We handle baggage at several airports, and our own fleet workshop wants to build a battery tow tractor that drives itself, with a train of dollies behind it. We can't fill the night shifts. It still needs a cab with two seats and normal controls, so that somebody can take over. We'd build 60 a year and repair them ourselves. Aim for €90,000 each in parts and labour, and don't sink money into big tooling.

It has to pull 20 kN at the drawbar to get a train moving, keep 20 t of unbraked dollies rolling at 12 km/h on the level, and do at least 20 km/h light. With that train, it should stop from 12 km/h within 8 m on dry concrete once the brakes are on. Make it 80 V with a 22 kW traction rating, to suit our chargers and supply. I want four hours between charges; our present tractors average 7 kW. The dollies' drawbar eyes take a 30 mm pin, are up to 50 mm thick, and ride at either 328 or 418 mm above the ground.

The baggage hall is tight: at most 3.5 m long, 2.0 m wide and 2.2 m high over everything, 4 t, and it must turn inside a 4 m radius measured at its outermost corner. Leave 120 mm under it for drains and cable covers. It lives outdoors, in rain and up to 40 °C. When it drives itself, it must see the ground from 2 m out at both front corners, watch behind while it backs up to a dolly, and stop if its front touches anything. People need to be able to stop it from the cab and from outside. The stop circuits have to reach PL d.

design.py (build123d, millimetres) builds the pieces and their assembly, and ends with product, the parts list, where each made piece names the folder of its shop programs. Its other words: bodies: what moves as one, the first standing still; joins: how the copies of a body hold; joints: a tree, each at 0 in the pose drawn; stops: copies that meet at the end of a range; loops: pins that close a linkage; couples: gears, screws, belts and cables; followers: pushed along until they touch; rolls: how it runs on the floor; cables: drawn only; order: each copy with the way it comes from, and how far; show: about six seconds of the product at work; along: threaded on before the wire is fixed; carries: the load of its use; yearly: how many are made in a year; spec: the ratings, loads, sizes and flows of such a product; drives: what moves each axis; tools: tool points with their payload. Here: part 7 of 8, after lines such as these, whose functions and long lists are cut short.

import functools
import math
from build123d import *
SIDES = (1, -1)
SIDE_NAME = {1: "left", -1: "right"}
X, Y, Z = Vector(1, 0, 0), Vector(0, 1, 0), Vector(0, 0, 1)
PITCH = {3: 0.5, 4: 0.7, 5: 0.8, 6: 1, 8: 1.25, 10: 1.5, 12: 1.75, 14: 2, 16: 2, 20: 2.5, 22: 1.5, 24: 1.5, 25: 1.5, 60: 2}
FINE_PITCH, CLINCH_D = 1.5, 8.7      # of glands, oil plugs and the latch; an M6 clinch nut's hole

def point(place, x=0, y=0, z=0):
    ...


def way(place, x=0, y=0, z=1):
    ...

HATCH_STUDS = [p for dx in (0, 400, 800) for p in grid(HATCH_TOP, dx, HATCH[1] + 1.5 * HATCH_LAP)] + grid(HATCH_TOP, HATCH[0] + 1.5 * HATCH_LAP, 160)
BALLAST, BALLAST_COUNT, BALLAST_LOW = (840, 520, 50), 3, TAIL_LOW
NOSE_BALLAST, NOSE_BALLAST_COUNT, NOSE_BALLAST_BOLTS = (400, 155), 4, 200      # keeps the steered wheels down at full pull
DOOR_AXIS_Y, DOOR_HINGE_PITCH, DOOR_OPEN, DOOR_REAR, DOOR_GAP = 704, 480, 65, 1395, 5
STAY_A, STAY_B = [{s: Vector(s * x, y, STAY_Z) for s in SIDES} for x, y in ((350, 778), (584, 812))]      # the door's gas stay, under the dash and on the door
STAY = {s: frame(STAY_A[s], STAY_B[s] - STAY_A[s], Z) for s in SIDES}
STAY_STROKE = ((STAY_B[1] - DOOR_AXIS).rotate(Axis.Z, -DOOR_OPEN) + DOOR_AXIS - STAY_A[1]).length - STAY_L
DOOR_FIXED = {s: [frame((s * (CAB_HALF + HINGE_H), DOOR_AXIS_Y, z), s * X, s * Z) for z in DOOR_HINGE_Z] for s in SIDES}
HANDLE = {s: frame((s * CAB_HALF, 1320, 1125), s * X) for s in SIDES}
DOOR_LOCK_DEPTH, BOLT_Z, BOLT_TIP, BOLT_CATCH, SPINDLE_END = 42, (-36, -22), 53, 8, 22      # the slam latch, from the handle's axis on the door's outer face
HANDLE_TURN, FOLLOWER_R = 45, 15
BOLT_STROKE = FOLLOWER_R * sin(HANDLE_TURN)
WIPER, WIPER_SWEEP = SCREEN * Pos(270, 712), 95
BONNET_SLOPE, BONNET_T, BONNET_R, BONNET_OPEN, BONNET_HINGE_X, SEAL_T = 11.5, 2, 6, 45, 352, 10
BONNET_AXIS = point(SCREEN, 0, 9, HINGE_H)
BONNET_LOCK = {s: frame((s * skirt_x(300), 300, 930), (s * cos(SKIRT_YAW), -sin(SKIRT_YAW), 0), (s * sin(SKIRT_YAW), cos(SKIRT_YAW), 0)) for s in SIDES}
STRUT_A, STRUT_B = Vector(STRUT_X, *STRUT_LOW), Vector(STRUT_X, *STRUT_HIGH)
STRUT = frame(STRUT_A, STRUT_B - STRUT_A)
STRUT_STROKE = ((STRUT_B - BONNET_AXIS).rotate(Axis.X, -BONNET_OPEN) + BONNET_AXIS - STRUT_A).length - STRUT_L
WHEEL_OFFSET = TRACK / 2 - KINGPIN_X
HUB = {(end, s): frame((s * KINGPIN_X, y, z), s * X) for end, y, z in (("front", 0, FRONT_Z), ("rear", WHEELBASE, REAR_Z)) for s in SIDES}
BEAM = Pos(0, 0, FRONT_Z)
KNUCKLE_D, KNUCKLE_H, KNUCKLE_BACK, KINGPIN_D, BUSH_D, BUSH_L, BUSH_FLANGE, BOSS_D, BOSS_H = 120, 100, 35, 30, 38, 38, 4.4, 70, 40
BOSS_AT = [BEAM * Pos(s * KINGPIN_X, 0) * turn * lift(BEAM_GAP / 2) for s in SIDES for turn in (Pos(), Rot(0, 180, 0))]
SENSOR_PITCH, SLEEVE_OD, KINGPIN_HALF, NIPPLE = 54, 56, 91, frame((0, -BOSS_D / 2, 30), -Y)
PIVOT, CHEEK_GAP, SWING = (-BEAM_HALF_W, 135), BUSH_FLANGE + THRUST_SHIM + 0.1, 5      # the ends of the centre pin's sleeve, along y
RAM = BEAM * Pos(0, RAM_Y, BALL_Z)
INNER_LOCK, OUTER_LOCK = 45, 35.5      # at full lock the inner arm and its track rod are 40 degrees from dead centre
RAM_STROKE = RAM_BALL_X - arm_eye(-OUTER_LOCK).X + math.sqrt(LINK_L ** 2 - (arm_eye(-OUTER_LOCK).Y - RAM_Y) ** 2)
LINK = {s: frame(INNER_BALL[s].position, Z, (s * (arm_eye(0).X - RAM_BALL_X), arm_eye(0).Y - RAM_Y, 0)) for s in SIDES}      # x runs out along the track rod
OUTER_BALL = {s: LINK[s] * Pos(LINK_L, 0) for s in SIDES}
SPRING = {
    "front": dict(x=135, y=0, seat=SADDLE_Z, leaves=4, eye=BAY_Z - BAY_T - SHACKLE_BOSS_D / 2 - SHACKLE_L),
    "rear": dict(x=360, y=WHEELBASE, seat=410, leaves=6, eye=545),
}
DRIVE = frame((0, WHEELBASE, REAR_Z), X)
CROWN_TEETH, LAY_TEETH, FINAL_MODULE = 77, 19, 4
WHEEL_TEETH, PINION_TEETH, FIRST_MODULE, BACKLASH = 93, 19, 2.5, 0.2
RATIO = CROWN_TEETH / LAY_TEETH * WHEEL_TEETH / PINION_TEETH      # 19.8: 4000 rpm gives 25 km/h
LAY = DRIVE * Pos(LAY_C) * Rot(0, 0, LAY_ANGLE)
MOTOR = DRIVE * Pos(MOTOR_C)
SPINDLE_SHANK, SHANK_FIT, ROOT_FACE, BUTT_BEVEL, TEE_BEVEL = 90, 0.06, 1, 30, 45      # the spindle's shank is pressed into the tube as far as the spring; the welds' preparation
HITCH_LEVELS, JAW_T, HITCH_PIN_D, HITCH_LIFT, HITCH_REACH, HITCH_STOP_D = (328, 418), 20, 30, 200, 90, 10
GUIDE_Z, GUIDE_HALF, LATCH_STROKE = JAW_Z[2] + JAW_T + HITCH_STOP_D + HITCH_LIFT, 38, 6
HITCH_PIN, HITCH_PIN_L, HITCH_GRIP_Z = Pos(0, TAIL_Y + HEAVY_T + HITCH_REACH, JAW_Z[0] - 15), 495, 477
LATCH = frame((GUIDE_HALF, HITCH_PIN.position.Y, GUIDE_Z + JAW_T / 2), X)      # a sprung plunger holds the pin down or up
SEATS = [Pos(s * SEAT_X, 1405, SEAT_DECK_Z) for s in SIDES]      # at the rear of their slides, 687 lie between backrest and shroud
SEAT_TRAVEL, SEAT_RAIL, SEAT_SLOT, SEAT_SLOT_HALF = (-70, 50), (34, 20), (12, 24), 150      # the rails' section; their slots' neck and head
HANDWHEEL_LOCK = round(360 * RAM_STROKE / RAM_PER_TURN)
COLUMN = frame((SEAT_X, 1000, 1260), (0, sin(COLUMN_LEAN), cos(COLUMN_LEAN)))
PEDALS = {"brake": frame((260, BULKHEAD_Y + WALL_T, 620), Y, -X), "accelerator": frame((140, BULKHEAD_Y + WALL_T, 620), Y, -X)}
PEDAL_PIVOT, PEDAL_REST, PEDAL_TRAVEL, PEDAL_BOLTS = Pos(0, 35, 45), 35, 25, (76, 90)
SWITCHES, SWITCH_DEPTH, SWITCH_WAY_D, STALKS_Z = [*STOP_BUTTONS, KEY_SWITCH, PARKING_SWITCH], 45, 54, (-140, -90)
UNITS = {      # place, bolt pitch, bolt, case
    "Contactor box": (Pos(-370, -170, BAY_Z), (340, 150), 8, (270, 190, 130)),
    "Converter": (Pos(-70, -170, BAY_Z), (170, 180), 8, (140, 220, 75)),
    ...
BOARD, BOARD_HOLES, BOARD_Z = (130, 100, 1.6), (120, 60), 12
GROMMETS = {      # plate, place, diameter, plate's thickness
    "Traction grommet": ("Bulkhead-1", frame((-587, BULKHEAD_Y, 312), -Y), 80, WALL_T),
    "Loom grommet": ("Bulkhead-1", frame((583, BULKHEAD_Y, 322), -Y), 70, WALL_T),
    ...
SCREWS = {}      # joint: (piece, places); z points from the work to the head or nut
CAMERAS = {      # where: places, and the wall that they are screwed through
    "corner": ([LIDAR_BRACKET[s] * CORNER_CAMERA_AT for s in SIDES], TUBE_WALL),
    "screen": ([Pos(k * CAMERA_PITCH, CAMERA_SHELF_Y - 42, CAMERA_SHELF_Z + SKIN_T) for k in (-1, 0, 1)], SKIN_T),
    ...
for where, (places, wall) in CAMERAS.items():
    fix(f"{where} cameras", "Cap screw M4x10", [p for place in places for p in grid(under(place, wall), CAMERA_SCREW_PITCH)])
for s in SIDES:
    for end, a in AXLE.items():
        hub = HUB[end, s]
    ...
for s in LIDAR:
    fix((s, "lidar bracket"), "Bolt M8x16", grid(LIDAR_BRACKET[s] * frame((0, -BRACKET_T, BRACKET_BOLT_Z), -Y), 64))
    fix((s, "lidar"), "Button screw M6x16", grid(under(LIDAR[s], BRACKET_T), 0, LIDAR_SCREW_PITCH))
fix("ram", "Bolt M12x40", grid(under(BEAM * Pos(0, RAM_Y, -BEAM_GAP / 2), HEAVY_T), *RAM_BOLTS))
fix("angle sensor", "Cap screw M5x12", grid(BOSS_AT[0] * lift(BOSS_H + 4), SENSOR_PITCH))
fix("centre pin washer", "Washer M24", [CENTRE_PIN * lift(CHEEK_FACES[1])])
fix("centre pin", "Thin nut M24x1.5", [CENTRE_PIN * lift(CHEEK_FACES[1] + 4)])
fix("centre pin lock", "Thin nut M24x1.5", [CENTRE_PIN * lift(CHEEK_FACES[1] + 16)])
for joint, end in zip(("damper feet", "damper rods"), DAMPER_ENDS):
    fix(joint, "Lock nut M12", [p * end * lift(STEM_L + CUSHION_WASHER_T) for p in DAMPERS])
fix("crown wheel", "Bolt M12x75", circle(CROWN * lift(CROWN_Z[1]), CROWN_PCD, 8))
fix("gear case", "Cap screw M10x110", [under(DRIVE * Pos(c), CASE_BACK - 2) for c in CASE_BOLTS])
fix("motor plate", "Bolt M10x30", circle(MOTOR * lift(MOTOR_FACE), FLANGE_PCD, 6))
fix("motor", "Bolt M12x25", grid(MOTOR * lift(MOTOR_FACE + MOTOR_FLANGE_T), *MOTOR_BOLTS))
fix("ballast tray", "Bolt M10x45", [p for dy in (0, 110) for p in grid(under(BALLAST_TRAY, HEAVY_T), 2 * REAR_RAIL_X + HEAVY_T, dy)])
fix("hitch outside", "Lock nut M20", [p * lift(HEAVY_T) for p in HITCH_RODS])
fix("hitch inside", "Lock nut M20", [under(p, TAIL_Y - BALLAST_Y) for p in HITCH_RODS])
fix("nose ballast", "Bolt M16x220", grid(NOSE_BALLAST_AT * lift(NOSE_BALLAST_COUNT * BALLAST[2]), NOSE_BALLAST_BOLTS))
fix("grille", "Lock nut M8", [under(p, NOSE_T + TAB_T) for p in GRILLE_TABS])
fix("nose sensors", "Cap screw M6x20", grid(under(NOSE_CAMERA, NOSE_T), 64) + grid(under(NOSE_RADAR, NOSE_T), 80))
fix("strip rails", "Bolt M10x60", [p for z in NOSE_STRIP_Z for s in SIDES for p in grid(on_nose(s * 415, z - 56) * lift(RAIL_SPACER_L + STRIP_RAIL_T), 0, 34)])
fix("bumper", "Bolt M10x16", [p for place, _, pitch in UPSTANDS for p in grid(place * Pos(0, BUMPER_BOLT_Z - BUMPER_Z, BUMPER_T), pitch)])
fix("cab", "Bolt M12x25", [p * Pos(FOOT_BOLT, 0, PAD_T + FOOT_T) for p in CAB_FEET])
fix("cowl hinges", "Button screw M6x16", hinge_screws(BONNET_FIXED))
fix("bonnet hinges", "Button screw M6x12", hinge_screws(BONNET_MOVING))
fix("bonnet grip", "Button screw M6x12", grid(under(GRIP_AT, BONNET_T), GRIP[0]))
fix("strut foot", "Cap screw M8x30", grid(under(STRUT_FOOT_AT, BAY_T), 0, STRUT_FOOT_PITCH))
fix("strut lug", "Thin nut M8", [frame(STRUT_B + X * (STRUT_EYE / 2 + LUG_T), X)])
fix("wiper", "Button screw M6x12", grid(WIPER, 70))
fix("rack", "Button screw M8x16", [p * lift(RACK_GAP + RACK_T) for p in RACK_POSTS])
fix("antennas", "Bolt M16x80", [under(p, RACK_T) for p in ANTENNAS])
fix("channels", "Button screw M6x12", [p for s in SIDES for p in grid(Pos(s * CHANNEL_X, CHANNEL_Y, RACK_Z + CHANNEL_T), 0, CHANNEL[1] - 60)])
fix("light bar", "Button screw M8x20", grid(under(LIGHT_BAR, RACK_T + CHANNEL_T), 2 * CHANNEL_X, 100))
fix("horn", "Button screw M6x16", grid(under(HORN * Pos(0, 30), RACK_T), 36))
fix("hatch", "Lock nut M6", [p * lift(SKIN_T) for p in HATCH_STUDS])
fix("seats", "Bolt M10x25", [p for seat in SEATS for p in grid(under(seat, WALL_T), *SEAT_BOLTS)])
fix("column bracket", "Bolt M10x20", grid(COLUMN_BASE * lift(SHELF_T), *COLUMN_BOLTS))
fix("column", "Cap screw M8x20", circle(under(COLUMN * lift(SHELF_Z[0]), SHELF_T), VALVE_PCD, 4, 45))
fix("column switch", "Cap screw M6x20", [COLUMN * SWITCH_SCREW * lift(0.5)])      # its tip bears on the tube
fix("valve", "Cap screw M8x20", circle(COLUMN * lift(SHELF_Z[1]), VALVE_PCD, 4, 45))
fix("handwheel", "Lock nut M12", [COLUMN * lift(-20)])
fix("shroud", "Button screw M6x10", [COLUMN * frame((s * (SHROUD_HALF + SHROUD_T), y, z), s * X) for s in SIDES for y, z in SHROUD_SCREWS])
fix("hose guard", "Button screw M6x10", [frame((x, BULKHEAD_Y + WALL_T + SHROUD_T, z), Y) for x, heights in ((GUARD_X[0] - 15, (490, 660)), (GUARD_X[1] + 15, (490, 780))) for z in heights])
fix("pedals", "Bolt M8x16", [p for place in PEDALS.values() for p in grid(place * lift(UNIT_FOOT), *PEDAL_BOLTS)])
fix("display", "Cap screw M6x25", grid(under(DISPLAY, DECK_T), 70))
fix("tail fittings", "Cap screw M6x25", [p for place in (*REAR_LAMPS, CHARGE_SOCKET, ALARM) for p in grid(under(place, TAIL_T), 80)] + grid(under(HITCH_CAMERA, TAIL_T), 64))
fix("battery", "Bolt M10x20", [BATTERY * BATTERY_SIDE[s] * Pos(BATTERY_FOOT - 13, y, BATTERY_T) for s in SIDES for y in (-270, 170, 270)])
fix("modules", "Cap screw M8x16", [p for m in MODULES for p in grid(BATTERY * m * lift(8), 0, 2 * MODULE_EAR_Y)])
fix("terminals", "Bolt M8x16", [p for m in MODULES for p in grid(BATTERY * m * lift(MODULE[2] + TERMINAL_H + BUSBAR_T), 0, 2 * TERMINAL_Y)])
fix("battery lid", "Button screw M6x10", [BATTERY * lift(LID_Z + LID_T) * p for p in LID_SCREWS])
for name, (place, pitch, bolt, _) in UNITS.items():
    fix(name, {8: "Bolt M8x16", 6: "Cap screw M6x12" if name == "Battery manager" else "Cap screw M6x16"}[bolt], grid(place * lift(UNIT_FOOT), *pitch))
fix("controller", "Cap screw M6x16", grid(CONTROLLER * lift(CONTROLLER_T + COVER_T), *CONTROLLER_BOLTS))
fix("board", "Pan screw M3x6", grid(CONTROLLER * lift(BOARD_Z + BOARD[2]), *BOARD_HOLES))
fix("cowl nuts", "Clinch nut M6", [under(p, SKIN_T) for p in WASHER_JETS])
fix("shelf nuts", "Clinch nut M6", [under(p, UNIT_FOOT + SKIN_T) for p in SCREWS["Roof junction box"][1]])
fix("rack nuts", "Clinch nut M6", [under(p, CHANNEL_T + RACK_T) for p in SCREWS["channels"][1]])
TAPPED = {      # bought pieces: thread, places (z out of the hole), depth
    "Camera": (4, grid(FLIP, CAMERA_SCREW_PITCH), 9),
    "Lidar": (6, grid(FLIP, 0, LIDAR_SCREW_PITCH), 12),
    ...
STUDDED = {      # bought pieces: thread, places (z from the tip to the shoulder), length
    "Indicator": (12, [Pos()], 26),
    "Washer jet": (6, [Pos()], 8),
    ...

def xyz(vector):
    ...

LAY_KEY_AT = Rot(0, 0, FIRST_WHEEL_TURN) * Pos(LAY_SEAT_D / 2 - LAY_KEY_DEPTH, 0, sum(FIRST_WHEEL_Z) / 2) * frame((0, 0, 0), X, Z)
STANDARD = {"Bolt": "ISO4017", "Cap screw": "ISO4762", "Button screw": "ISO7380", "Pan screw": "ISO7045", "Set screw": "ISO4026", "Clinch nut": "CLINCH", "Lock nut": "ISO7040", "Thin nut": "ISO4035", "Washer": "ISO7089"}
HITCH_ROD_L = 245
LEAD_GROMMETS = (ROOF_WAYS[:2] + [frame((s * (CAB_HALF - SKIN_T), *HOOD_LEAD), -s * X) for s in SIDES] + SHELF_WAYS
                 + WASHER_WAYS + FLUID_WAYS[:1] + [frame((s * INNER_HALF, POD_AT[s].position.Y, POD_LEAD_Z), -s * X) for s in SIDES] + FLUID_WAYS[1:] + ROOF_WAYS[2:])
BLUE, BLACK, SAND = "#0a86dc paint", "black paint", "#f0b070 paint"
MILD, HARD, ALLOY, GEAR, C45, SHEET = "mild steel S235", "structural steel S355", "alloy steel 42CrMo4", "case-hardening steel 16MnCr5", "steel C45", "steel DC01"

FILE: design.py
MADE = [      # material, finish, pieces
    (MILD, BLUE, ["Floor", "Bulkhead", "Riser", "Front rail", "Rear rail", "Side plate", "Bay floor", "Seat deck", "Back wall", "Shackle wall", "Rear deck", "Dash", "Nose", "Tail", "Left wing", "Right wing",
                  "Door post", "Ballast shelf", "Grille tab", "Lock keeper", "Sensor pod", "Front hanger", "Rear hanger", "Shackle boss", "Hatch", "Hatch frame", "Grille", "Bumper shelf", "Bumper rail", "Guard ring",
                  "Bonnet rib", "Strut lug", "Cab foot", "Front pillar", "Mirror pad", "Rack boss", "Cab post", "Roof rail", "Roof bow", "Camera hood", "Waist rib", "Hinge rib", "Lock rib", "Hinge pad",
                  "Door jamb", "Stay lug", "Stay boss", "Cowl rail", "Cowl pad", "Switch plate", "Wheel liner", "Camera riser", "Strip rail", "Rail spacer"]),
    (HARD, BLUE, ["Lidar bracket", "Lidar roof", "Striker"]),
    (SHEET, BLUE, ["Bonnet", "Front panel", "Header cover", "Rear panel", "Quarter panel", "Roof skin", "Camera shelf", "Hood cap", "Door"]),
    (SHEET, BLACK, ["Column shroud", "Hose guard"]),
    (MILD, "#7cc0ee paint", ["Bonnet grip"]),
    (MILD, BLACK, ["Ballast slab", "Ballast tray", "Nose slab", "Mirror arm", "Column base", "Column cheek", "Column shelf"]),
    (MILD, "grey paint", ["Battery tray", "Left battery end", "Right battery end", "Battery rim", "Lifting eye", "Battery lid", "Module rail"]),
    (MILD, "zinc steel", ["Strut foot", "Drive cap"]),
    (HARD, BLACK, ["Hitch plate", "Hitch jaw", "Pin guide", "Beam top", "Beam bottom", "Front web", "Beam web", "Pivot sleeve", "Kingpin boss", "Steering arm", "Saddle", "Saddle cheek", "Spring clamp", "Shackle", "Spring perch",
                   "Spring seat", "Bump pad", "Front carrier", "Rear carrier", "Axle flange", "Axle tube", "Motor plate"]),
    (HARD, "zinc steel", ["Bonnet cam"]),
    (ALLOY, BLACK, ["Knuckle", "Rear spindle", "Drive flange"]),
    (ALLOY, "zinc steel", ["Hitch pin", "U-bolt"]),
    (ALLOY, "blackened steel", ["Kingpin", "Centre pin", "Half shaft"]),
    (C45, BLACK, ["Front hub", "Rear hub"]),
    (C45, "steel", ["Lay spacer"]),
    (GEAR, "steel", ["Crown wheel", "Lay shaft", "First wheel", "Motor pinion"]),
    ("cast iron", "cast iron", ["Front disc", "Rear disc"]),
    ("ductile iron", "dark grey paint", ["Left gear case", "Right gear case"]),
    ("phosphor bronze", "bronze", ["Bush"]),
    ("copper", "copper", ["Busbar"]),
    ("aluminium 5052-H32", SAND, ["Roof rack", "Rack channel"]),
    ("aluminium 5052-H32", "aluminium", ["Controller base", "Controller cover"]),
    ("acetal (POM)", "white plastic", ["Antenna post"]),
    ("rubber EPDM", "black rubber", ["Hatch seal", "Cab pad"]),
    ("foam", "black rubber", ["Bonnet seal"]),
    ("FR4", "green", ["Controller board"]),
]

STEEL, ZINC, DARK, RUBBER, GLASS, LIGHT = ("steel", "steel"), ("steel", "zinc steel"), ("ABS", "black plastic"), ("rubber EPDM", "black rubber"), ("glass", "clear"), ("aluminium", "aluminium")
PAINTED, AMBER, CHROME = ("steel", BLACK), ("PC", "#e8820c plastic"), ("zinc", "chrome")
BOUGHT = {      # what is ordered: its pieces, each with material, finish and grams
    "AC induction traction motor 80 V 22 kW, 120 N m rated up to 1750 rpm, 390 N m peak, 4000 rpm at most, with square flange, splined hollow shaft, shaft seal, encoder and thermistor": {
        "Motor housing": (*LIGHT, 14000), "Motor stator": ("copper", "copper", 38000), "Motor rotor": (*STEEL, 21000), "Motor bearing": (*STEEL, 290), "Motor encoder": (*DARK, 150)},
    "bevel differential gearbox, four planets, splined side gears, 9 kN m": {"Differential case": (*STEEL, 11000), "Side gear": (*STEEL, 1400)},
    "taper roller bearing 30206": {"Small cone": (*STEEL, 150), "Small cup": (*STEEL, 80)},
    "taper roller bearing 30208": {"Medium cone": (*STEEL, 280), "Medium cup": (*STEEL, 140)},
    "taper roller bearing 32012": {"Large cone": (*STEEL, 390), "Large cup": (*STEEL, 200)},
    "bearing cup shim 88x95x1": {"Large shim": (*STEEL, 8)},
    "bearing cup shim 72x80x1": {"Medium shim": (*STEEL, 7)},
    "bearing cup shim 56x62x1": {"Small shim": (*STEEL, 4)},
    "slotted spring pin ISO 8752 12x40, heavy duty": {"Drive dowel": (*STEEL, 22)},
    "shim ring DIN 988 30x42x0.5": {"Thrust shim": (*STEEL, 3)},
    "bonded rubber bush 16x32x60 with steel sleeves": {"Shackle bush": (*STEEL, 150)},
    "grooved pin ISO 8740 10x60": {"Hitch stop": (*ZINC, 37)},
    "grooved pin ISO 8740 10x100": {"Hitch grip": (*ZINC, 61)},
    "index plunger M12x1.5 with spring, pin 6": {"Latch body": (*ZINC, 20), "Latch plunger": ("steel", "black plastic", 15)},
    "shaft seal 60x80x10 NBR": {"Front seal": ("rubber NBR", "black rubber", 35)},
    "shaft seal 75x95x10 NBR": {"Rear seal": ("rubber NBR", "black rubber", 45)},
    "grease cap 62": {"Grease cap": (*ZINC, 90)},
    "self-locking slotted nut M60x2": {"Axle nut": (*STEEL, 220)},
    "parallel key DIN 6885 A 14x9x36": {"Lay key": (*STEEL, 33)},
    "magnetic oil plug DIN 909 M16x1.5 taper": {"Oil plug": (*ZINC, 35)},
    "gearbox breather M16x1.5 taper": {"Breather": ("brass", "brass", 40)},
    "grease nipple M6": {"Grease nipple": (*ZINC, 3)},
    "wheel 5.00F-10 with pneumatic tyre 6.50-10": {"Front rim": ("steel", "#c8ccd0 paint", 11000), "Front tyre": ("rubber NR", "black rubber", 16000)},
    "wheel 5.00S-12 with pneumatic tyre 7.00-12": {"Rear rim": ("steel", "#c8ccd0 paint", 15000), "Rear tyre": ("rubber NR", "black rubber", 23000)},
    "sliding hydraulic disc brake caliper, two 28 pistons, 140 bar, with anchor and pads, for a 196 x 12 disc": {
        "Front caliper": ("cast iron", "dark grey paint", 2000), "Front anchor": ("cast iron", "dark grey paint", 1200), "Front pad": ("steel", "cast iron", 150)},
    "sliding hydraulic disc brake caliper, 54 piston, 140 bar, with self-adjusting parking lever, anchor and pads, for a 246 x 12 disc": {
        "Rear caliper": ("cast iron", "dark grey paint", 3100), "Rear anchor": ("cast iron", "dark grey paint", 1500), "Rear pad": ("steel", "cast iron", 220)},
    "leaf spring 720 x 60, four leaves, bushed eyes, 9 kN": {"Front spring": (*PAINTED, 11500)},
    "leaf spring 720 x 60, six leaves, bushed eyes, 14 kN": {"Rear spring": (*PAINTED, 16000)},
    "telescopic damper 240, stem ends": {"Damper": (*PAINTED, 1100), "Damper rod": ("steel", "chrome", 450)},
    "damper stem cushion 40x14": {"Damper cushion": ("rubber NR", "black rubber", 17)},
    "damper stem washer 12x40x3": {"Cushion washer": (*ZINC, 27)},
    "rubber buffer 40x45 with M8 stud": {"Bump stop": ("rubber NR", "black rubber", 85)},
    "axial ball joint with track rod, M16x1.5, greased and booted": {"Ball socket": (*PAINTED, 220), "Track rod": (*PAINTED, 380), "Socket boot": ("rubber CR", "black rubber", 9)},
    "tie-rod end M16x1.5, greased and booted, with 18 collar stud": {"Rod end": (*PAINTED, 290), "Ball stud": (*STEEL, 190), "Rod end boot": ("rubber CR", "black rubber", 3)},
    "castle nut DIN 935 M24x1.5": {"Castle nut": (*STEEL, 120)},
    "split pin ISO 1234 5x45": {"Split pin": (*ZINC, 7)},
    "brake pipe to hose union M10x1, with M8 stud": {"Brake union": ("brass", "brass", 60)},
    "rubber buffer 40x23 with M8 stud": {"Rubber buffer": ("rubber NR", "black rubber", 50)},
    "double-rod hydraulic steering cylinder 50/30 x 180, 100 bar": {"Steering cylinder": (*PAINTED, 5800), "Steering rod": ("steel", "chrome", 3400)},
    "absolute angle sensor, contactless, CAN, 24 V": {"Angle sensor": (*DARK, 70)},
    "column steering actuator: brushless motor 24 V 250 W, worm gearbox 17:1, torque sensor and controller": {"Column actuator": (*LIGHT, 5600), "Column shaft": (*STEEL, 1500)},
    "hydraulic steering valve 50 cm3 a turn": {"Steering valve": (*PAINTED, 4600), "Valve spool": (*STEEL, 400)},
    "steering universal joint with pinch clamps, 18 flatted bores": {"Column joint": (*ZINC, 380)},
    "steering wheel 366": {"Handwheel": ("foam", "#303236 plastic", 1500)},
    "brake pedal with tandem master cylinder, bore 19.05, stroke 26, and return spring": {"Master cylinder": (*LIGHT, 1500), "Brake pedal": (*PAINTED, 600)},
    "accelerator pedal with return spring and twin Hall sensor": {"Accelerator sensor": (*DARK, 450), "Accelerator pedal": (*DARK, 200)},
    "low-profile vinyl pan seat with lap belt and occupancy switch, on latching slides of 120 travel": {"Seat": ("foam", "#4a4d54 plastic", 10000), "Seat rail": (*PAINTED, 2200)},
    "touch display 7 inch 24 V 8 W": {"Display": (*DARK, 800)},
    "key switch 22 mm": {"Key switch": (*CHROME, 60)},
    "selector switch 22 mm, for the parking brake": {"Parking switch": ("PA6", "black plastic", 50)},
    "ring nut M22x1.5 for panel switches": {"Switch nut": ("PA6", "black plastic", 3)},
    "column switch 24 V, CAN: forward-neutral-reverse lever and stalk for lamps, indicators, horn and wiper": {"Column switch": (*DARK, 420)},
    "emergency stop button 22 mm, two channels": {"Stop button base": ("PA6", "yellow plastic", 50), "Stop button": ("PA6", "red plastic", 15)},
    "LED rear lamp 24 V 5 W": {"Rear lamp": ("PC", "red plastic", 300)},
    "charging socket 80 V 250 A with flap, pilot contact and CAN pins": {"Charge socket": (*DARK, 650)},
    "reversing alarm 24 V 3 W": {"Reversing alarm": (*DARK, 250)},
    "LED headlamp in wrap-round bucket 24 V 25 W": {"Left headlamp": (*DARK, 700), "Right headlamp": (*DARK, 700), "Headlamp lens": ("PC", "chrome", 350)},
    "LED indicator on stalk 24 V 2 W": {"Indicator": (*DARK, 120), "Indicator lens": (*AMBER, 40)},
    "lidar, 16 lines, 24 V 8 W, Ethernet": {"Lidar": (*LIGHT, 720), "Lidar window": ("PC", "#14262e plastic", 110)},
    "camera, serial video link, 2 W": {"Camera": ("aluminium", BLACK, 130)},
    "wide-angle camera, serial video link, 3 W": {"Nose camera": ("ABS", "#e8dc40 plastic", 190)},
    "fisheye camera, serial video link, 3 W": {"Hitch camera": (*DARK, 190)},
    "radar sensor 24 V 4 W, CAN": {"Nose radar": (*DARK, 130)},
    "safety edge, EPDM profile with contact strip and 8k2 end resistor": {"Safety edge": (*RUBBER, 900)},
    "safety edge, EPDM profile 18x26x1120 with contact strip, four-core lead for series wiring": {"Nose strip": (*RUBBER, 540)},
    "safety edge, EPDM profile 16x14 with contact strip, for a ring of 242, four-core lead for series wiring": {"Ring strip": (*RUBBER, 140)},
    "satellite and radio antenna, mushroom type": {"Antenna": ("ASA", "white plastic", 400)},
    "LED light bar 1000, 24 V 60 W": {"Light bar": ("aluminium", "#8c92a4 paint", 5500), "Light bar lens": (*AMBER, 900)},
    "horn loudspeaker 24 V 30 W": {"Horn": ("ABS", "#d4141e plastic", 950)},
    "wiper gear motor 24 V 40 W, 5 N m": {"Wiper motor": (*PAINTED, 1300), "Wiper shaft": (*STEEL, 80)},
    "wiper arm with 350 blade": {"Wiper arm": (*PAINTED, 260)},
    "washer jet M6": {"Washer jet": (*CHROME, 12)},
    "mirror head 255 x 145 with clamp socket": {"Mirror": (*DARK, 520), "Mirror glass": ("glass", "chrome", 200)},
    "mirror arm clamp 12": {"Mirror clamp": (*DARK, 90)},
    "laminated windscreen 5 mm": {"Windscreen": (*GLASS, 6600)},
    "toughened rear pane 5 mm": {"Rear pane": (*GLASS, 3000)},
    "toughened quarter pane 5 mm": {"Quarter pane": (*GLASS, 1070)},
    "toughened door pane 5 mm": {"Door pane": (*GLASS, 2700)},
    "H-section glazing rubber for 3 mm steel and 5 mm glass, with filler strip, windscreen ring": {"Windscreen gasket": (*RUBBER, 670)},
    "H-section glazing rubber for 3 mm steel and 5 mm glass, with filler strip, rear ring": {"Rear gasket": (*RUBBER, 410)},
    "H-section glazing rubber for 3 mm steel and 5 mm glass, with filler strip, quarter ring": {"Quarter gasket": (*RUBBER, 270)},
    "H-section glazing rubber for 3 mm steel and 5 mm glass, with filler strip, left door ring": {"Left door gasket": (*RUBBER, 390)},
    "H-section glazing rubber for 3 mm steel and 5 mm glass, with filler strip, right door ring": {"Right door gasket": (*RUBBER, 390)},
    "butt hinge 60": {"Fixed leaf": (*PAINTED, 110), "Moving leaf": (*PAINTED, 90)},
    "rubber grommet 13": {"Roof grommet": (*RUBBER, 5)},
    "quarter-turn lock with wing knob and detent": {"Bonnet lock": (*CHROME, 110), "Bonnet knob": (*CHROME, 45)},
    "slam latch with inside lever, bolt sprung with 20 N": {"Door lock": ("zinc", BLACK, 520), "Door bolt": (*ZINC, 150), "Door spindle": ("zinc", BLACK, 220)},
    "lever handle for 8 square": {"Door handle": ("zinc", BLACK, 200)},
    "gas spring 22/10, 100 N, end of stroke damped": {"Door stay": (*PAINTED, 220), "Door stay rod": ("steel", "chrome", 130)},
    "door edge seal, EPDM sponge, left ring": {"Left door seal": ("foam", "black rubber", 90)},
    "door edge seal, EPDM sponge, right ring": {"Right door seal": ("foam", "black rubber", 90)},
    "self-adhesive EPDM sponge strip 6x4.5, 1.25 m": {"Cowl seal": ("foam", "black rubber", 6)},
    "self-adhesive EPDM sponge strip 6x4.5, 2 m": {"Cab seal": ("foam", "black rubber", 10)},
    "self-adhesive EPDM sponge strip 15x6, 1.16 m": {"Scuttle seal": ("foam", "black rubber", 18)},
    "gas spring 22/10, 650 N": {"Gas spring": (*PAINTED, 420), "Gas spring rod": ("steel", "chrome", 230)},
    "shoulder screw ISO 7379 10x12": {"Shoulder screw": (*STEEL, 20)},
    "weld stud M8x20": {"Weld stud": (*STEEL, 8)},
    "weld stud M6x12": {"Hatch stud": (*STEEL, 3)},
    "spacer sleeve 13.5x20x6": {"Pad sleeve": (*ZINC, 8)},
    "lithium iron phosphate module 16 V 460 Ah with balancing cell monitor, thermistors and two chain sockets": {"Battery module": ("aluminium", "#2c62b0 plastic", 46000)},
    "fused module link 100 V 500 A": {"Pack fuse": ("copper", "copper", 260)},
    "cable lug 70 mm2 M8": {"Cable lug": ("copper", "copper", 40)},
    "cable gland M25": {"Cable gland": ("PA6", "black plastic", 20)},
    "cable gland M16": {"Small gland": ("PA6", "black plastic", 9)},
    "breather and drain plug M16x1.5, IP66": {"Battery vent": ("PA6", "black plastic", 8)},
    "self-adhesive EPDM sponge gasket 6x4, endless, 902 x 610": {"Battery seal": ("foam", "black rubber", 12)},
    "rubber grommet 13, short": {"Lead grommet": (*RUBBER, 1)},
    "rubber grommet 18": {"Nose grommet": (*RUBBER, 3)},
    "rubber grommet 34": {"Pillar grommet": (*RUBBER, 10)},
    **{f"blind rubber grommet {d}, pierced as {name.lower()}": {name: (*RUBBER, round(d * d / 250))} for name, (_plate, _place, d, _t) in GROMMETS.items()},
    "brake fluid tank 0.25 l, two chambers, with level switch in its cap": {"Brake fluid tank": ("PP", "white plastic", 380)},
    "washer tank 2 l with pump 24 V 20 W": {"Washer tank": ("HDPE", "white plastic", 2400)},
    "sealed battery management unit 80 V, cell protection, isolated chain to five cell monitors, CAN": {"Battery manager": (*DARK, 450)},
    "contactor box 80 V: disconnect, 425 A main fuse, contactor with precharge and mirror contact, charging contactor, auxiliary fuses": {"Contactor box": ("PC V0", "grey plastic", 6500)},
    "isolated converter 80 V to 24 V 1200 W": {"Converter": (*LIGHT, 3200)},
    "buffer battery 24 V 26 Ah in tray, fused": {"Buffer battery": (*DARK, 12000)},
    "steering pump with brushless motor 80 V 1.2 kW, driver and tank, 100 bar": {"Steering pump": (*PAINTED, 11000)},
    "electric brake pressure unit and 4:1 pedal booster 24 V 400 W, two circuits, 140 bar, inlet and outlet pressure feedback, CAN": {"Brake pressure unit": (*LIGHT, 4200)},
    "spring-applied hydraulic parking brake cylinder with 24 V holding valve": {"Parking brake cylinder": (*PAINTED, 5200)},
    "traction inverter 80 V, 350 A rated, 1000 A peak, CAN, with its 0.06 K/W heat sink and sealed fan 24 V 20 W": {"Inverter": (*DARK, 7500), "Heat sink": (*LIGHT, 2950), "Fan": (*DARK, 450)},
    "driving computer 24 V 35 W": {"Computer": ("aluminium", "dark grey paint", 3800)},
    "radio router and satellite receiver 24 V 8 W, four antenna sockets": {"Router": (*LIGHT, 480)},
    "inertial unit 24 V 2 W": {"Inertial unit": ("aluminium", "orange paint", 200)},
    "sealed junction box 24 V: 70 A main relay, blade fuses, lamp drivers, CAN node with 120 ohm terminator, and Ethernet switch": {"Front junction box": (*DARK, 700)},
    "sealed junction box 24 V: blade fuses and CAN node with switch inputs and 120 ohm terminator": {"Dash junction box": (*DARK, 500)},
    "sealed junction box 24 V: blade fuses and video couplers": {"Roof junction box": (*DARK, 520)},
    "safety relay 24 V, category 3, PL d: three pulsed two-channel stop inputs, 8k2 safety edge evaluator, watchdog input, two monitored outputs": {"Safety relay": ("PA6", "yellow plastic", 380)},
}
CATALOGUE = {"Case dowel": "ISO2338 10x30", "Hitch rod": f"ROD M20x{HITCH_ROD_L}", "Sensor magnet": "MAGNET 6x3", "Standoff": f"STANDOFF M3x{BOARD_Z}"}


FINE_THREADED = ("Cable gland", "Small gland", "Battery vent", "Oil plug", "Breather", "Latch body", "Steering rod", "Ball socket", "Track rod", "Rod end")


def listed_threads(name):
    found = [{"male": table is STUDDED, "d": d, "pitch": FINE_PITCH if name in FINE_THREADED else PITCH[d], "from": tuple(p.position), "to": tuple(point(p, z=-depth))}
             for table in (TAPPED, STUDDED) if name in table for d, places, depth in [table[name]] for p in places]
    return {"threads": found} if found else {}


PIECES = {name: {"folder": name.lower().replace(" ", "_").replace("-", "_"), "material": material, "finish": finish} for material, finish, names in MADE for name in names}
PIECES |= {name: {"bought": unit, "material": material, "finish": finish, "grams": grams, **listed_threads(name)} for unit, parts in BOUGHT.items() for name, (material, finish, grams) in parts.items()}
PIECES |= {name: {"bought": standard} for name, standard in CATALOGUE.items()}
PIECES |= {name: {"bought": STANDARD[name.split(" M")[0]] + " M" + name.split(" M")[1]} for name, _ in SCREWS.values()}
PIECES["Split pin"]["set"] = True


def n(name, *numbers):
    """Copies of a piece, by number."""
    return [f"{name}-{k}" for k in numbers or (1,)]


def every(name, count):
    return n(name, *range(1, count + 1))


def number(k, *names):
    """The same copy of several pieces."""
    return [f"{name}-{k}" for name in names]


def fixings(*joints):
    """The copies of these joints' screws."""
    found, used = {}, {}
    for joint, (piece, places) in SCREWS.items():
        found[joint] = n(piece, *range(used.get(piece, 0) + 1, used.get(piece, 0) + len(places) + 1))
        used[piece] = used.get(piece, 0) + len(places)
    return [copy for joint in joints for copy in found[joint]]


NUMBERED = ((1, 1), (2, -1))      # copy and side
WING = {1: "Left wing-1", -1: "Right wing-1"}
GEAR_CASE = {1: "Left gear case-1", -1: "Right gear case-1"}
DOOR_GASKET = {1: "Left door gasket-1", -1: "Right door gasket-1"}
DOOR_SEAL = {1: "Left door seal-1", -1: "Right door seal-1"}
WEBS = number(1, "Front web", "Beam web")
ROOF_WAY_GROMMET = dict(enumerate(n("Lead grommet", 1, 2, len(LEAD_GROMMETS)), 1))
HUB_DOWELS = {k: n("Drive dowel", *range(4 * k + 1, 4 * k + 5)) for k, _s in NUMBERED}
MOTOR_PARTS = number(1, "Motor housing", "Motor stator", "Motor rotor", "Motor encoder") + every("Motor bearing", 2)

# ---------------------------------------------------------------- what moves as one
BODIES = {
    "chassis": n("Floor"),
    "front axle": number(1, "Beam top", "Beam bottom", "Pivot sleeve", "Steering cylinder", "Angle sensor") + WEBS + every("Kingpin boss", 4) + every("Bush", 6) + every("Thrust shim", 6) + every("Grease nipple", 5)
    + fixings("ram", "angle sensor", *[(s, joint) for s in SIDES for joint in ("lock stop", "lock stop nut")]),
    "steering rod": n("Steering rod") + every("Ball socket", 2),
    "differential": number(1, "Differential case", "Crown wheel") + n("Large cone", 5, 6) + every("Drive dowel", 4) + fixings("crown wheel"),
    "lay shaft": number(1, "Lay shaft", "Lay key", "First wheel", "Lay spacer") + n("Medium cone", 3, 4),
    "rotor": number(1, "Motor rotor", "Motor pinion") + n("Small cone", 3, 4),
    "handwheel": number(1, "Handwheel", "Column shaft", "Column joint", "Valve spool") + fixings("handwheel"),
    "hitch pin": number(1, "Hitch pin", "Hitch stop", "Hitch grip"),
    "latch": n("Latch plunger"),
    "bonnet": number(1, "Bonnet", "Strut lug", "Bonnet grip", "Scuttle seal") + every("Bonnet rib", 3) + every("Moving leaf", 2) + every("Bonnet lock", 2) + n("Shoulder screw", 2) + fixings("bonnet hinges", "bonnet grip", "strut lug", (1, "bonnet lock"), (-1, "bonnet lock")),
    "gas spring": n("Gas spring"),
    "gas spring rod": n("Gas spring rod"),
    "wiper": number(1, "Wiper shaft", "Wiper arm"),
    "brake pedal": n("Brake pedal"),
    "accelerator": n("Accelerator pedal"),
}
for k, s in NUMBERED:
    side, pair = SIDE_NAME[s], (2 * k - 1, 2 * k)
    BODIES |= {
        f"{side} knuckle": number(k, "Knuckle", "Kingpin", "Steering arm", "Front carrier", "Front caliper", "Front anchor", "Small cone", "Medium cone", "Castle nut", "Split pin", "Ball stud") + n("Front pad", *pair) + n("Sensor magnet") * (s > 0)
        + fixings(("front", s, "caliper"), (s, "kingpin"), (s, "spindle washer"), (s, "ball stud")),
        f"{side} link": number(k, "Track rod", "Socket boot", "Rod end", "Rod end boot") + fixings((s, "toe")),
        f"{side} front wheel": number(k, "Front hub", "Small cup", "Medium cup", "Front seal", "Front disc", "Grease cap", "Front rim", "Front tyre") + fixings(("front", s, "disc"), ("front", s, "wheel")),
        f"{side} rear wheel": number(k, "Rear hub", "Rear seal", "Rear disc", "Half shaft", "Drive flange", "Drive cap", "Side gear", "Rear rim", "Rear tyre") + n("Large cup", k, k + 2) + HUB_DOWELS[k]
        + fixings(("rear", s, "disc"), ("rear", s, "wheel"), (s, "drive flange")),
        f"{side} door": number(k, "Door", "Waist rib", "Hinge rib", "Lock rib", "Stay lug", "Door pane", "Door lock") + n("Hinge pad", *pair) + [DOOR_GASKET[s], DOOR_SEAL[s]] + n("Moving leaf", 2 * k + 1, 2 * k + 2)
        + n("Shoulder screw", k + 4) + fixings((s, "door hinge"), (s, "door lock"), (s, "stay lug")),
        f"{side} door handle": number(k, "Door spindle", "Door handle") + fixings((s, "door handle")),
        f"{side} door bolt": n("Door bolt", k),
        f"{side} seat": n("Seat", k),
        f"{side} door stay": n("Door stay", k),
        f"{side} door stay rod": n("Door stay rod", k),
        f"{side} bonnet knob": number(k, "Bonnet knob", "Bonnet cam") + fixings((s, "bonnet cam")),
    }

# ---------------------------------------------------------------- joins
JOINS = []


def join(how, copy, *others):
    JOINS.extend([copy, other, how] for group in others for other in ([group] if isinstance(group, str) else group))


join("weld", "Floor-1", "Bulkhead-1", "Riser-1", every("Door post", 2))
join("weld", "Bulkhead-1", every("Front rail", 2), "Bay floor-1", "Dash-1", every("Door post", 2))
join("weld", "Riser-1", every("Rear rail", 2), "Seat deck-1", every("Rear hanger", 4))
join("weld", "Bay floor-1", every("Front rail", 2), every("Front hanger", 4), n("Shackle boss", 1, 2))
join("weld", "Seat deck-1", every("Rear rail", 2), "Back wall-1", "Shackle wall-1", "Tail-1", every("Door jamb", 2))
join("weld", "Shackle wall-1", every("Rear rail", 2), n("Shackle boss", 3, 4))
join("weld", "Rear deck-1", "Back wall-1", "Tail-1", "Hatch frame-1", every("Door jamb", 2), n("Switch plate", 2, 3))
join("weld", "Hatch frame-1", every("Hatch stud", len(HATCH_STUDS)))
join("weld", "Ballast shelf-1", "Nose-1", every("Front rail", 2))
join("weld", "Nose-1", every("Front rail", 2), WING.values(), every("Grille tab", 4))
join("weld", "Tail-1", every("Rear rail", 2))
join("weld", "Ballast tray-1", every("Ballast slab", BALLAST_COUNT))
join("weld", "Dash-1", every("Door post", 2), every("Stay boss", 2), n("Switch plate", 1, 4, 5))
join("weld", "Grille-1", every("Weld stud", 4))
join("weld", "Hitch plate-1", every("Hitch jaw", 3), "Pin guide-1")
join("weld", "Bumper shelf-1", "Bumper rail-1")      # stitch welds
join("weld", "Bonnet-1", every("Bonnet rib", 3), "Strut lug-1")
join("weld", "Roof skin-1", every("Roof rail", 2), every("Roof bow", 3), "Camera shelf-1", every("Rack boss", 6), "Front panel-1")
join("weld", "Cowl rail-1", every("Front pillar", 2), every("Cowl pad", 2), "Front panel-1")
join("weld", "Rear panel-1", n("Cab post", 3, 4), "Roof bow-3")
join("weld", "Saddle-1", every("Saddle cheek", 2))
join("weld", "Pivot sleeve-1", WEBS)
join("weld", "Beam top-1", WEBS, n("Kingpin boss", 1, 3))
join("weld", "Beam bottom-1", WEBS, n("Kingpin boss", 2, 4))
join("weld", "Battery tray-1", "Left battery end-1", "Right battery end-1", every("Module rail", 2))      # the box's seams are welded tight all round
join("weld", "Battery rim-1", "Battery tray-1", "Left battery end-1", "Right battery end-1")
join("weld", "Left battery end-1", n("Lifting eye", 1, 2))
join("weld", "Right battery end-1", n("Lifting eye", 3, 4))
join("press", "Hitch pin-1", "Hitch stop-1", "Hitch grip-1")
join("press", "Pivot sleeve-1", n("Bush", 5, 6))
join("press", "Differential case-1", n("Large cone", 5, 6), every("Drive dowel", 4))
join("press", "Motor pinion-1", n("Small cone", 3, 4))
join("press", "Lay shaft-1", "First wheel-1", n("Medium cone", 3, 4))
join("press", "Right gear case-1", every("Case dowel", 2))
join("press", "Controller base-1", every("Standoff", 4))
join("press", "Wiper shaft-1", "Wiper arm-1")      # a splined cone and a nut
join("press", "Camera shelf-1", n("Lead grommet", 5, 6, 7), fixings("shelf nuts"))
join("press", "Front panel-1", fixings("cowl nuts"))
join("weld", "Front panel-1", "Header cover-1")
join("press", "Roof rack-1", fixings("rack nuts"))
join("press", "Dash-1", n("Lead grommet", 8, 9))
join("press", "Bulkhead-1", n("Lead grommet", 10, 13))
for name, (plate, *_rest) in GROMMETS.items():
    join("press", plate, f"{name}-1")
join("glue", "Rear deck-1", "Hatch seal-1", "Cab seal-1")
join("glue", "Dash-1", "Cowl seal-1")
join("glue", "Battery tray-1", "Battery seal-1")
join("glue", "Bonnet-1", "Scuttle seal-1")
join("glue", "Kingpin-1", "Sensor magnet-1")
join("glue", "Bumper rail-1", "Safety edge-1")
join("glue", "Nose-1", "Bonnet seal-1")
for k, grommet in ROOF_WAY_GROMMET.items():
    join("weld", f"Lidar roof-{k}", number(k, "Lidar bracket", "Guard ring", "Camera riser"))
    join("press", f"Lidar bracket-{k}", f"Nose grommet-{k}")
    join("press", f"Lidar roof-{k}", grommet)
for k, s in NUMBERED:
    pair = (2 * k - 1, 2 * k)
    join("weld", f"Side plate-{k}", number(1, "Floor", "Bulkhead", "Riser", "Bay floor", "Seat deck", "Back wall", "Rear deck", "Nose", "Tail"), WING[s], f"Sensor pod-{k}")
    join("weld", WING[s], f"Lock keeper-{k}")
    join("weld", f"Wheel liner-{k}", "Bay floor-1", f"Side plate-{k}")
    join("weld", f"Roof rail-{k}", f"Front pillar-{k}", n("Cab post", k, k + 2), every("Roof bow", 3))
    join("weld", f"Front pillar-{k}", f"Cab foot-{3 * k - 2}", "Front panel-1", f"Mirror pad-{k}")
    join("weld", f"Cab post-{k}", f"Cab foot-{3 * k - 1}", number(k, "Quarter panel", "Striker"))
    join("weld", f"Cab post-{k + 2}", f"Cab foot-{3 * k}", f"Quarter panel-{k}")
    join("weld", f"Camera hood-{k}", number(k, "Quarter panel", "Hood cap"))
    join("weld", f"Door-{k}", number(k, "Waist rib", "Hinge rib", "Lock rib", "Stay lug"), n("Hinge pad", *pair))
    join("weld", f"Hinge rib-{k}", f"Stay lug-{k}")
    join("weld", f"Knuckle-{k}", number(k, "Steering arm", "Front carrier"))
    join("weld", f"Axle tube-{k}", number(k, "Axle flange", "Rear spindle"), n("Spring perch", *pair))
    join("weld", f"Rear carrier-{k}", number(k, "Rear spindle", "Bump pad"))
    join("weld", f"Spring seat-{k}", n("Spring perch", *pair))
    join("weld", f"Column cheek-{k}", "Column base-1", every("Column shelf", 2))
    join("press", f"Knuckle-{k}", f"Kingpin-{k}")
    join("press", f"Axle tube-{k}", f"Rear spindle-{k}")
    join("press", f"Front hub-{k}", number(k, "Small cup", "Medium cup", "Front seal", "Grease cap"))
    join("press", f"Rear hub-{k}", n("Large cup", k, k + 2), f"Rear seal-{k}", HUB_DOWELS[k])
    join("press", GEAR_CASE[s], f"Large cup-{k + 4}", number(k + 2, "Medium cup", "Small cup"))
    join("press", "Rear deck-1", f"Pillar grommet-{k}")
    join("press", f"Quarter panel-{k}", f"Lead grommet-{k + 2}")
    join("press", f"Side plate-{k}", f"Lead grommet-{k + 10}")
    join("clamp", f"Mirror arm-{k}", number(k, "Mirror clamp", "Mirror"))
    join("glue", DOOR_SEAL[s], f"Door-{k}")
    join("glue", f"Guard ring-{k}", f"Ring strip-{k}")
    join("glue", f"Strip rail-{k}", f"Nose strip-{k}")
    join("weld", f"Strip rail-{k}", n("Rail spacer", *range(4 * k - 3, 4 * k + 1)))
    for j in pair:
        join("press", f"Kingpin boss-{j}", f"Bush-{j}")
        join("press", f"Shackle boss-{j}", f"Shackle bush-{j}")


# ---------------------------------------------------------------- axes
def hinge(name, on, at, axis, span=None, **more):
    return {"name": name, "type": "hinge", "on": on, "moves": more.pop("moves", name), "at": xyz(at), "axis": xyz(axis), **({"range": list(span)} if span else {}), **more}


def slide(name, on, at, axis, span, **more):
    return {**hinge(name, on, at, axis, span, **more), "type": "slide"}


# On their leaf springs the front axle rises 25 mm and the rear one 24 mm to their rubber stops, which give a third of their height; the rear leaves' friction damps that axle.
JOINTS = [
    hinge("axle swing", "chassis", BEAM.position, Y, (-SWING, SWING), moves="front axle", holds_by="load"),
    slide("steering", "front axle", RAM.position, X, (-RAM_STROKE, RAM_STROKE), moves="steering rod"),      # follows the handwheel by oil alone
    hinge("traction", "chassis", DRIVE.position, X, moves="differential"),
    hinge("lay shaft", "chassis", LAY.position, X),
    hinge("rotor", "chassis", MOTOR.position, X),
    hinge("handwheel", "chassis", COLUMN.position, way(COLUMN), (-HANDWHEEL_LOCK, HANDWHEEL_LOCK)),
    slide("latch", "chassis", LATCH.position, X, (0, LATCH_STROKE), holds_by=number(1, "Latch body", "Latch plunger")),
    slide("hitch pin", "chassis", HITCH_PIN.position, Z, (0, HITCH_LIFT), after={"latch": LATCH_STROKE}, holds_by=number(1, "Latch plunger", "Hitch pin")),      # unlatched, it also turns
    hinge("bonnet", "chassis", BONNET_AXIS, -X, (0, BONNET_OPEN), after={"left bonnet knob": 90, "right bonnet knob": 90}, holds_by=number(1, "Gas spring", "Gas spring rod")),
    hinge("gas spring", "chassis", STRUT_A, X),
    slide("gas spring rod", "gas spring", STRUT_A, way(STRUT), (0, STRUT_STROKE)),
    hinge("wiper", "chassis", WIPER.position, way(WIPER), (0, WIPER_SWEEP)),
    hinge("brake pedal", "chassis", (PEDALS["brake"] * PEDAL_PIVOT).position, -X, (0, PEDAL_TRAVEL), holds_by=number(1, "Master cylinder", "Brake pedal")),
    hinge("accelerator", "chassis", (PEDALS["accelerator"] * PEDAL_PIVOT).position, -X, (0, PEDAL_TRAVEL), holds_by=number(1, "Accelerator sensor", "Accelerator pedal")),
]
LOOPS = [{"between": ["gas spring rod", "bonnet"], "at": xyz(STRUT_B), "axis": xyz(X)}]
STOPS = [
    {"joint": "axle swing", "at": -SWING, "between": ["Beam top-1", "Rubber buffer-1"]},
    {"joint": "axle swing", "at": SWING, "between": ["Beam top-1", "Rubber buffer-2"]},
    {"joint": "hitch pin", "at": 0, "between": ["Hitch stop-1", "Hitch jaw-3"]},
    {"joint": "hitch pin", "at": HITCH_LIFT, "between": ["Hitch stop-1", "Pin guide-1"]},
]

for k, s in NUMBERED:
    side = SIDE_NAME[s]
    JOINTS += [
        hinge(f"{side} kingpin", "front axle", HUB["front", s].position, Z, sorted((s * INNER_LOCK, -s * OUTER_LOCK)), moves=f"{side} knuckle"),
        hinge(f"{side} link", "steering rod", LINK[s].position, Z),
        hinge(f"{side} front wheel", f"{side} knuckle", point(HUB["front", s], z=WHEEL_OFFSET), X),
        hinge(f"{side} rear wheel", "chassis", point(HUB["rear", s], z=WHEEL_OFFSET), X),
        hinge(f"{side} door", "chassis", DOOR_FIXED[s][0].position, -s * Z, (0, DOOR_OPEN), after={f"{side} door handle": HANDLE_TURN}, holds_by=number(k, "Door stay", "Door stay rod")),
        hinge(f"{side} door handle", f"{side} door", HANDLE[s].position, X, (0, HANDLE_TURN), holds_by=number(k, "Door lock", "Door spindle")),
        slide(f"{side} door bolt", f"{side} door", point(HANDLE[s], z=sum(BOLT_Z) / 2), -Y, (0, BOLT_STROKE), holds_by=number(k, "Door lock", "Door bolt")),
        slide(f"{side} seat", "chassis", SEATS[k - 1].position, Y, SEAT_TRAVEL, holds_by=number(k, "Seat rail", "Seat")),
        hinge(f"{side} door stay", "chassis", STAY_A[s], Z),
        slide(f"{side} door stay rod", f"{side} door stay", STAY_A[s], way(STAY[s]), (0, STAY_STROKE)),
        hinge(f"{side} bonnet knob", "bonnet", BONNET_LOCK[s].position, -s * way(BONNET_LOCK[s]), (0, 90), holds_by=number(k, "Bonnet lock", "Bonnet knob")),
    ]
    LOOPS.append({"between": [f"{side} link", f"{side} knuckle"], "at": xyz(OUTER_BALL[s].position), "axis": xyz(Z)})
    STOPS.append({"joint": "steering", "at": -s * RAM_STROKE, "between": [f"Steering arm-{k}", *fixings((s, "lock stop"))]})
    LOOPS.append({"between": [f"{side} door stay rod", f"{side} door"], "at": xyz(STAY_B[s]), "axis": xyz(Z)})
FOLLOWERS = [{"joint": f"{SIDE_NAME[s]} door bolt", "between": number(k, "Door bolt", "Door spindle"), "toward": -1} for k, s in NUMBERED]

COUPLES = [
    *[{"follows": f"{SIDE_NAME[s]} rear wheel", "drive": "traction", "ratio": 1, "between": [f"Side gear-{k}", "Differential case-1"], "unit": True} for k, s in NUMBERED],      # in a bend the wheels differ about this mean
    {"follows": "lay shaft", "drive": "traction", "ratio": -CROWN_TEETH / LAY_TEETH, "between": ["Lay shaft-1", "Crown wheel-1"]},
    {"follows": "rotor", "drive": "lay shaft", "ratio": -WHEEL_TEETH / PINION_TEETH, "between": ["Motor pinion-1", "First wheel-1"]},
]
MOTOR_RATED, MOTOR_PEAK, MOTOR_RPM, GEAR_EFFICIENCY = 120, 390, 4000, 0.95      # N m
RAM_AREA = math.pi / 4 * (50 ** 2 - 30 ** 2)
DRIVES = [
    {"joint": "traction", "by": ["Motor stator-1", "Motor rotor-1"], "brake": True,
     "rated": round(MOTOR_RATED * RATIO * GEAR_EFFICIENCY), "peak": round(MOTOR_PEAK * RATIO * GEAR_EFFICIENCY), "speed": round(6 * MOTOR_RPM / RATIO)},
    {"joint": "steering", "by": ["Steering cylinder-1", "Steering rod-1"], "rated": round(7 * RAM_AREA), "peak": round(10 * RAM_AREA), "speed": 40},      # 70 and 100 bar
    {"joint": "handwheel", "by": ["Column actuator-1", "Column shaft-1"], "rated": 10, "peak": 35, "speed": 360},
    {"joint": "wiper", "by": ["Wiper motor-1", "Wiper shaft-1"], "rated": 5, "peak": 12, "speed": 140},
]


# ---------------------------------------------------------------- order of assembly
def put(copies, start=None, travel=400):
    return [{"put": [copies] if isinstance(copies, str) else list(copies), **({"from": xyz(start), "travel": travel} if start is not None else {})}]


def thread_in(copies, *moves):
    return [{"put": [copies] if isinstance(copies, str) else list(copies), "path": [xyz(move) for move in moves]}]


def aside(name, *steps):
    return [{"group": name, "steps": [step for some in steps for step in some]}]


def tighten(*joints, only=None, reach=0, via=()):
    """Drives these joints' screws, each along its own axis; via is the rest of the way from outside."""
    ways = {}
    for joint in joints:
        piece, places = SCREWS[joint]
        length = 30 if "nut" in piece.lower() or "Washer" in piece else int(piece.split("x")[1]) + 1
        for k, (copy, place) in enumerate(zip(fixings(joint), places)):
            if only is None or k in only:
                ways.setdefault((tuple(xyz(way(place))), length), []).append(copy)
    return [step for (start, length), copies in ways.items() for step in (thread_in(copies, Vector(start) * max(length, reach), *via) if via else put(copies, start, max(length, reach)))]


def tighten_ring(joint):
    """A ring of screws round a tube: each comes in from the side."""
    places = SCREWS[joint][1]
    middle = sum((p.position for p in places), Vector()) / len(places)
    return [step for k, p in enumerate(places) for step in tighten(joint, only=[k], via=[(p.position - middle) * 0.8])]


def each_side(steps):
    return [step for k, s in NUMBERED for step in steps(k, s)]


def spring_pins(end, k, s):
    """The bolts are pushed in from inboard; the nuts are driven through the rail."""
    return tighten((end, s, "spring bolts"), only=[0, 2], reach=SPRING[end]["x"] - 10, via=[-Z * 600]) + tighten((end, s, "spring nuts"), only=[0, 2], reach=120, via=[-Z * 600])


def shackles(end, *numbers):
    return put(n("Shackle", *numbers), Z, 100) + each_side(lambda k, s: tighten((end, s, "spring bolts"), only=[1]) + tighten((end, s, "spring nuts"), only=[1]))


def hub_steps(end, k, s, inner, outer):
    title, out = end.title(), s * X
    return aside(f"{SIDE_NAME[s]} {end} hub", put(f"{title} hub-{k}"), put(inner.format("cup"), -out, 60), put(outer.format("cup"), out, 60), put(inner.format("cone"), -out, 60), put(f"{title} seal-{k}", -out, 40),
                 put(f"{title} disc-{k}", -out, 40), tighten((end, s, "disc"))) + put(f"@{SIDE_NAME[s]} {end} hub", out, 200) + put(outer.format("cone"), out, 70)


def track_rod_steps(k, s):
    along = way(LINK[s], 1, 0, 0)
    return put(number(k, "Ball socket", "Track rod", "Socket boot"), s * X, 40) + put(fixings((s, "toe")), along, 60) + put(number(k, "Rod end", "Ball stud", "Rod end boot"), along, 60)


def caliper_steps(end, k, s):
    return put(number(k, f"{end.title()} anchor", f"{end.title()} caliper") + n(f"{end.title()} pad", 2 * k - 1, 2 * k), Y, 150) + tighten((end, s, "caliper"), reach=50, via=[Y * 150])


def camera_steps(where, first, start, reach=0):
    return [step for j, place in enumerate(CAMERAS[where][0]) for step in put(f"Camera-{first + j}", way(place, *start), 120)] + tighten(f"{where} cameras", reach=reach)


def unit_steps(*names):
    return [step for name in names for step in put(f"{name}-1", way(UNITS[name][0]), 150) + tighten(name)]


CHASSIS_STEPS = [
    put("Floor-1"), put("Bulkhead-1", -Y), put("Riser-1", Y), put(every("Front rail", 2), -Y), put(every("Rear rail", 2), Y), put("Bay floor-1", Z, 500), put("Shackle wall-1", Z), put("Seat deck-1", Z),
    put(every("Front hanger", 4) + n("Shackle boss", 1, 2), -Z, 500), put(every("Rear hanger", 4), -Z, 500), put(n("Shackle boss", 3, 4), -Z, 500),
    put(["Back wall-1"] + every("Door jamb", 2), Z), put("Rear deck-1", Z), put(every("Door post", 2), Z, 700), put("Dash-1", Z), each_side(lambda k, s: put(f"Side plate-{k}", s * X) + put(f"Sensor pod-{k}", s * X)),
    put("Nose-1", -Y), put("Tail-1", Y), put(WING.values(), Z), put(every("Lock keeper", 2), Z), put(every("Grille tab", 4), Y, 60), put("Ballast shelf-1", -Z), put(every("Wheel liner", 2), -Z, 550),
    put(["Hatch frame-1"] + every("Switch plate", len(SWITCHES)), Z), put(every("Stay boss", 2), Y, 100), put(every("Hatch stud", len(HATCH_STUDS)), Z, 40),
    each_side(lambda k, s: put(n("Shackle bush", k, k + 2), -s * X, 62) + put(f"Lead grommet-{k + 10}", -s * X, 20)), put(n("Lead grommet", 8, 9), Z, 30), put(n("Lead grommet", 10, 13), -Y, 20),
    *[put(f"{name}-1", way(place), 30) for name, (_plate, place, _d, _t) in GROMMETS.items()],
    *[thread_in(slab, Y * 200, -Z * 500) for slab in every("Nose slab", NOSE_BALLAST_COUNT)], tighten("nose ballast"),
]
REAR_AXLE_STEPS = [
    put("Right gear case-1"), put(number(2, "Large shim", "Medium shim", "Small shim"), X, 150), put(["Large cup-6", "Medium cup-4", "Small cup-4"] + every("Case dowel", 2), X, 150), put(n("Oil plug", 4, 5) + ["Breather-1"], -X, 40),
    aside("gear train", put(["Differential case-1"] + every("Side gear", 2)), put(every("Drive dowel", 4), X, 40), put("Crown wheel-1", X, 200), tighten("crown wheel"), put("Large cone-5", X, 40), put("Large cone-6", -X, 40),
          aside("lay shaft", put("Lay shaft-1"), put("Lay key-1", way(LAY * LAY_KEY_AT), 40), put("First wheel-1", X, 100), put("Lay spacer-1", X, 40), put("Medium cone-3", X, 40), put("Medium cone-4", -X, 40)),
          put("@lay shaft", way(LAY, 1, 0, 0), 150),
          aside("pinion", put("Motor pinion-1"), put("Small cone-3", X, 80), put("Small cone-4", -X, 40)), put("@pinion", (MOTOR.position - LAY.position).normalized(), 100)),
    put("@gear train", X, 200),
    aside("left case", put("Left gear case-1"), put(number(1, "Large shim", "Medium shim", "Small shim"), -X, 150), put(["Large cup-5", "Medium cup-3", "Small cup-3"], -X, 150), put(every("Oil plug", 3), X, 40)), put("@left case", X, 200), tighten("gear case"),
    put("Motor plate-1", X, 60), tighten("motor plate"), put(MOTOR_PARTS, X, 150), tighten("motor"),
    each_side(lambda k, s: aside(f"{SIDE_NAME[s]} axle tube", put(f"Axle tube-{k}"), put(f"Axle flange-{k}", -s * X, 50), put(f"Rear spindle-{k}", s * X, SPINDLE_SHANK + 10), put(f"Rear carrier-{k}", s * X, 220), put(n("Spring perch", 2 * k - 1, 2 * k), Z, 100),
                                 put(number(k, "Spring seat", "Bump pad"), Z, 100))
              + put(f"@{SIDE_NAME[s]} axle tube", s * X, 60) + tighten_ring((s, "axle tube"))
              + hub_steps("rear", k, s, f"Large {{}}-{k}", f"Large {{}}-{k + 2}") + put(f"Axle nut-{k}", s * X, 50) + caliper_steps("rear", k, s)
              + put(HUB_DOWELS[k], s * X, 40) + put(f"Half shaft-{k}", s * X, 650) + put(f"Drive flange-{k}", s * X, 50) + put(f"Drive cap-{k}", s * X, 50) + tighten((s, "drive flange"))),
    put(every("Rear spring", 2), Z), put(n("Spring clamp", 3, 4), Z), put(every("U-bolt", 4), -Z, 250), tighten((1, "rear spring"), (-1, "rear spring")), shackles("rear", 5, 6, 7, 8),
]
FRONT_AXLE_STEPS = [
    put("Beam bottom-1"), put(WEBS, Z), put("Pivot sleeve-1", -Y, 120), put("Beam top-1", Z), put(n("Kingpin boss", 1, 3), Z, 60), put(n("Kingpin boss", 2, 4), -Z, 60),
    *[thread_in(f"Bush-{j + 1}", way(place, z=-BUSH_L - 2), -Y * 100) for j, place in enumerate(BOSS_AT)], put("Bush-5", -Y, 60), put("Bush-6", Y, 60),
    *[put(f"Grease nipple-{j + 1}", way(place * NIPPLE), 20) for j, place in enumerate(BOSS_AT)], put("Grease nipple-5", -Z, 70),
    each_side(lambda k, s: aside(f"{SIDE_NAME[s]} lock stop", put(fixings((s, "lock stop"))), put(fixings((s, "lock stop nut")), Y, 30)) + put(f"@{SIDE_NAME[s]} lock stop", -Y, 30)),
    aside("saddle", put("Saddle-1"), put(every("Saddle cheek", 2), -Z), put(n("Rubber buffer", 1, 2), -Z, 40), put(n("Damper cushion", 1, 3), Z, 20), each_side(lambda k, s: put(number(k, "Damper", "Damper rod"), Z, 80)),
          put(n("Damper cushion", 2, 4), -Z, 60), put(n("Cushion washer", 1, 2), -Z, 40), tighten("damper feet"), put(n("Damper cushion", 5, 7), Z, 80)),
    put("@saddle", Z), thread_in("Thrust shim-5", X * 100, -Y * 300), put("Thrust shim-6", -Z, 200), put("Centre pin-1", -Y, 300), tighten("centre pin washer"), tighten("centre pin"), tighten("centre pin lock"),
    each_side(lambda k, s: aside(f"{SIDE_NAME[s]} stub axle", put(f"Knuckle-{k}"), put(f"Front carrier-{k}", s * X, 220), put(f"Steering arm-{k}", -Y, 80))
              + put(f"@{SIDE_NAME[s]} stub axle", s * X, 150) + put(n("Thrust shim", 2 * k - 1, 2 * k), -Y, 100) + put(f"Kingpin-{k}", Z, 200) + tighten((s, "kingpin"))
              + hub_steps("front", k, s, f"Medium {{}}-{k}", f"Small {{}}-{k}") + tighten((s, "spindle washer")) + put(f"Castle nut-{k}", s * X, 40) + put(f"Split pin-{k}", s * Z, 60)
              + put(f"Grease cap-{k}", s * X, 40) + caliper_steps("front", k, s)),
    put("Sensor magnet-1", Z, 30), put("Angle sensor-1", Z, 30), tighten("angle sensor"),
    aside("steering linkage", put(["Steering cylinder-1", "Steering rod-1"]), each_side(track_rod_steps)), thread_in("@steering linkage", Z * 50, -Y * 300), tighten("ram"), tighten((1, "ball stud"), (-1, "ball stud")),
    put(every("Front spring", 2), Z), put(n("Spring clamp", 1, 2), Z), tighten((1, "front spring"), (-1, "front spring")), shackles("front", 1, 2, 3, 4),
]
COLUMN_STEPS = [
    put("Column base-1"), put(every("Column cheek", 2), Y), put(every("Column shelf", 2), way(COLUMN, 0, 1, 0), 150),
    put(["Steering valve-1", "Valve spool-1"], -way(COLUMN), 45), tighten("valve", via=[way(COLUMN, 0, 200, 0)]), put("Column joint-1", way(COLUMN), 200),
    put(["Column actuator-1", "Column shaft-1"], way(COLUMN), 60), tighten("column", via=[way(COLUMN, 0, 200, 0)]), put("Column switch-1", way(COLUMN), 160), tighten("column switch"),
    put("Handwheel-1", way(COLUMN), 60), tighten("handwheel"),
]
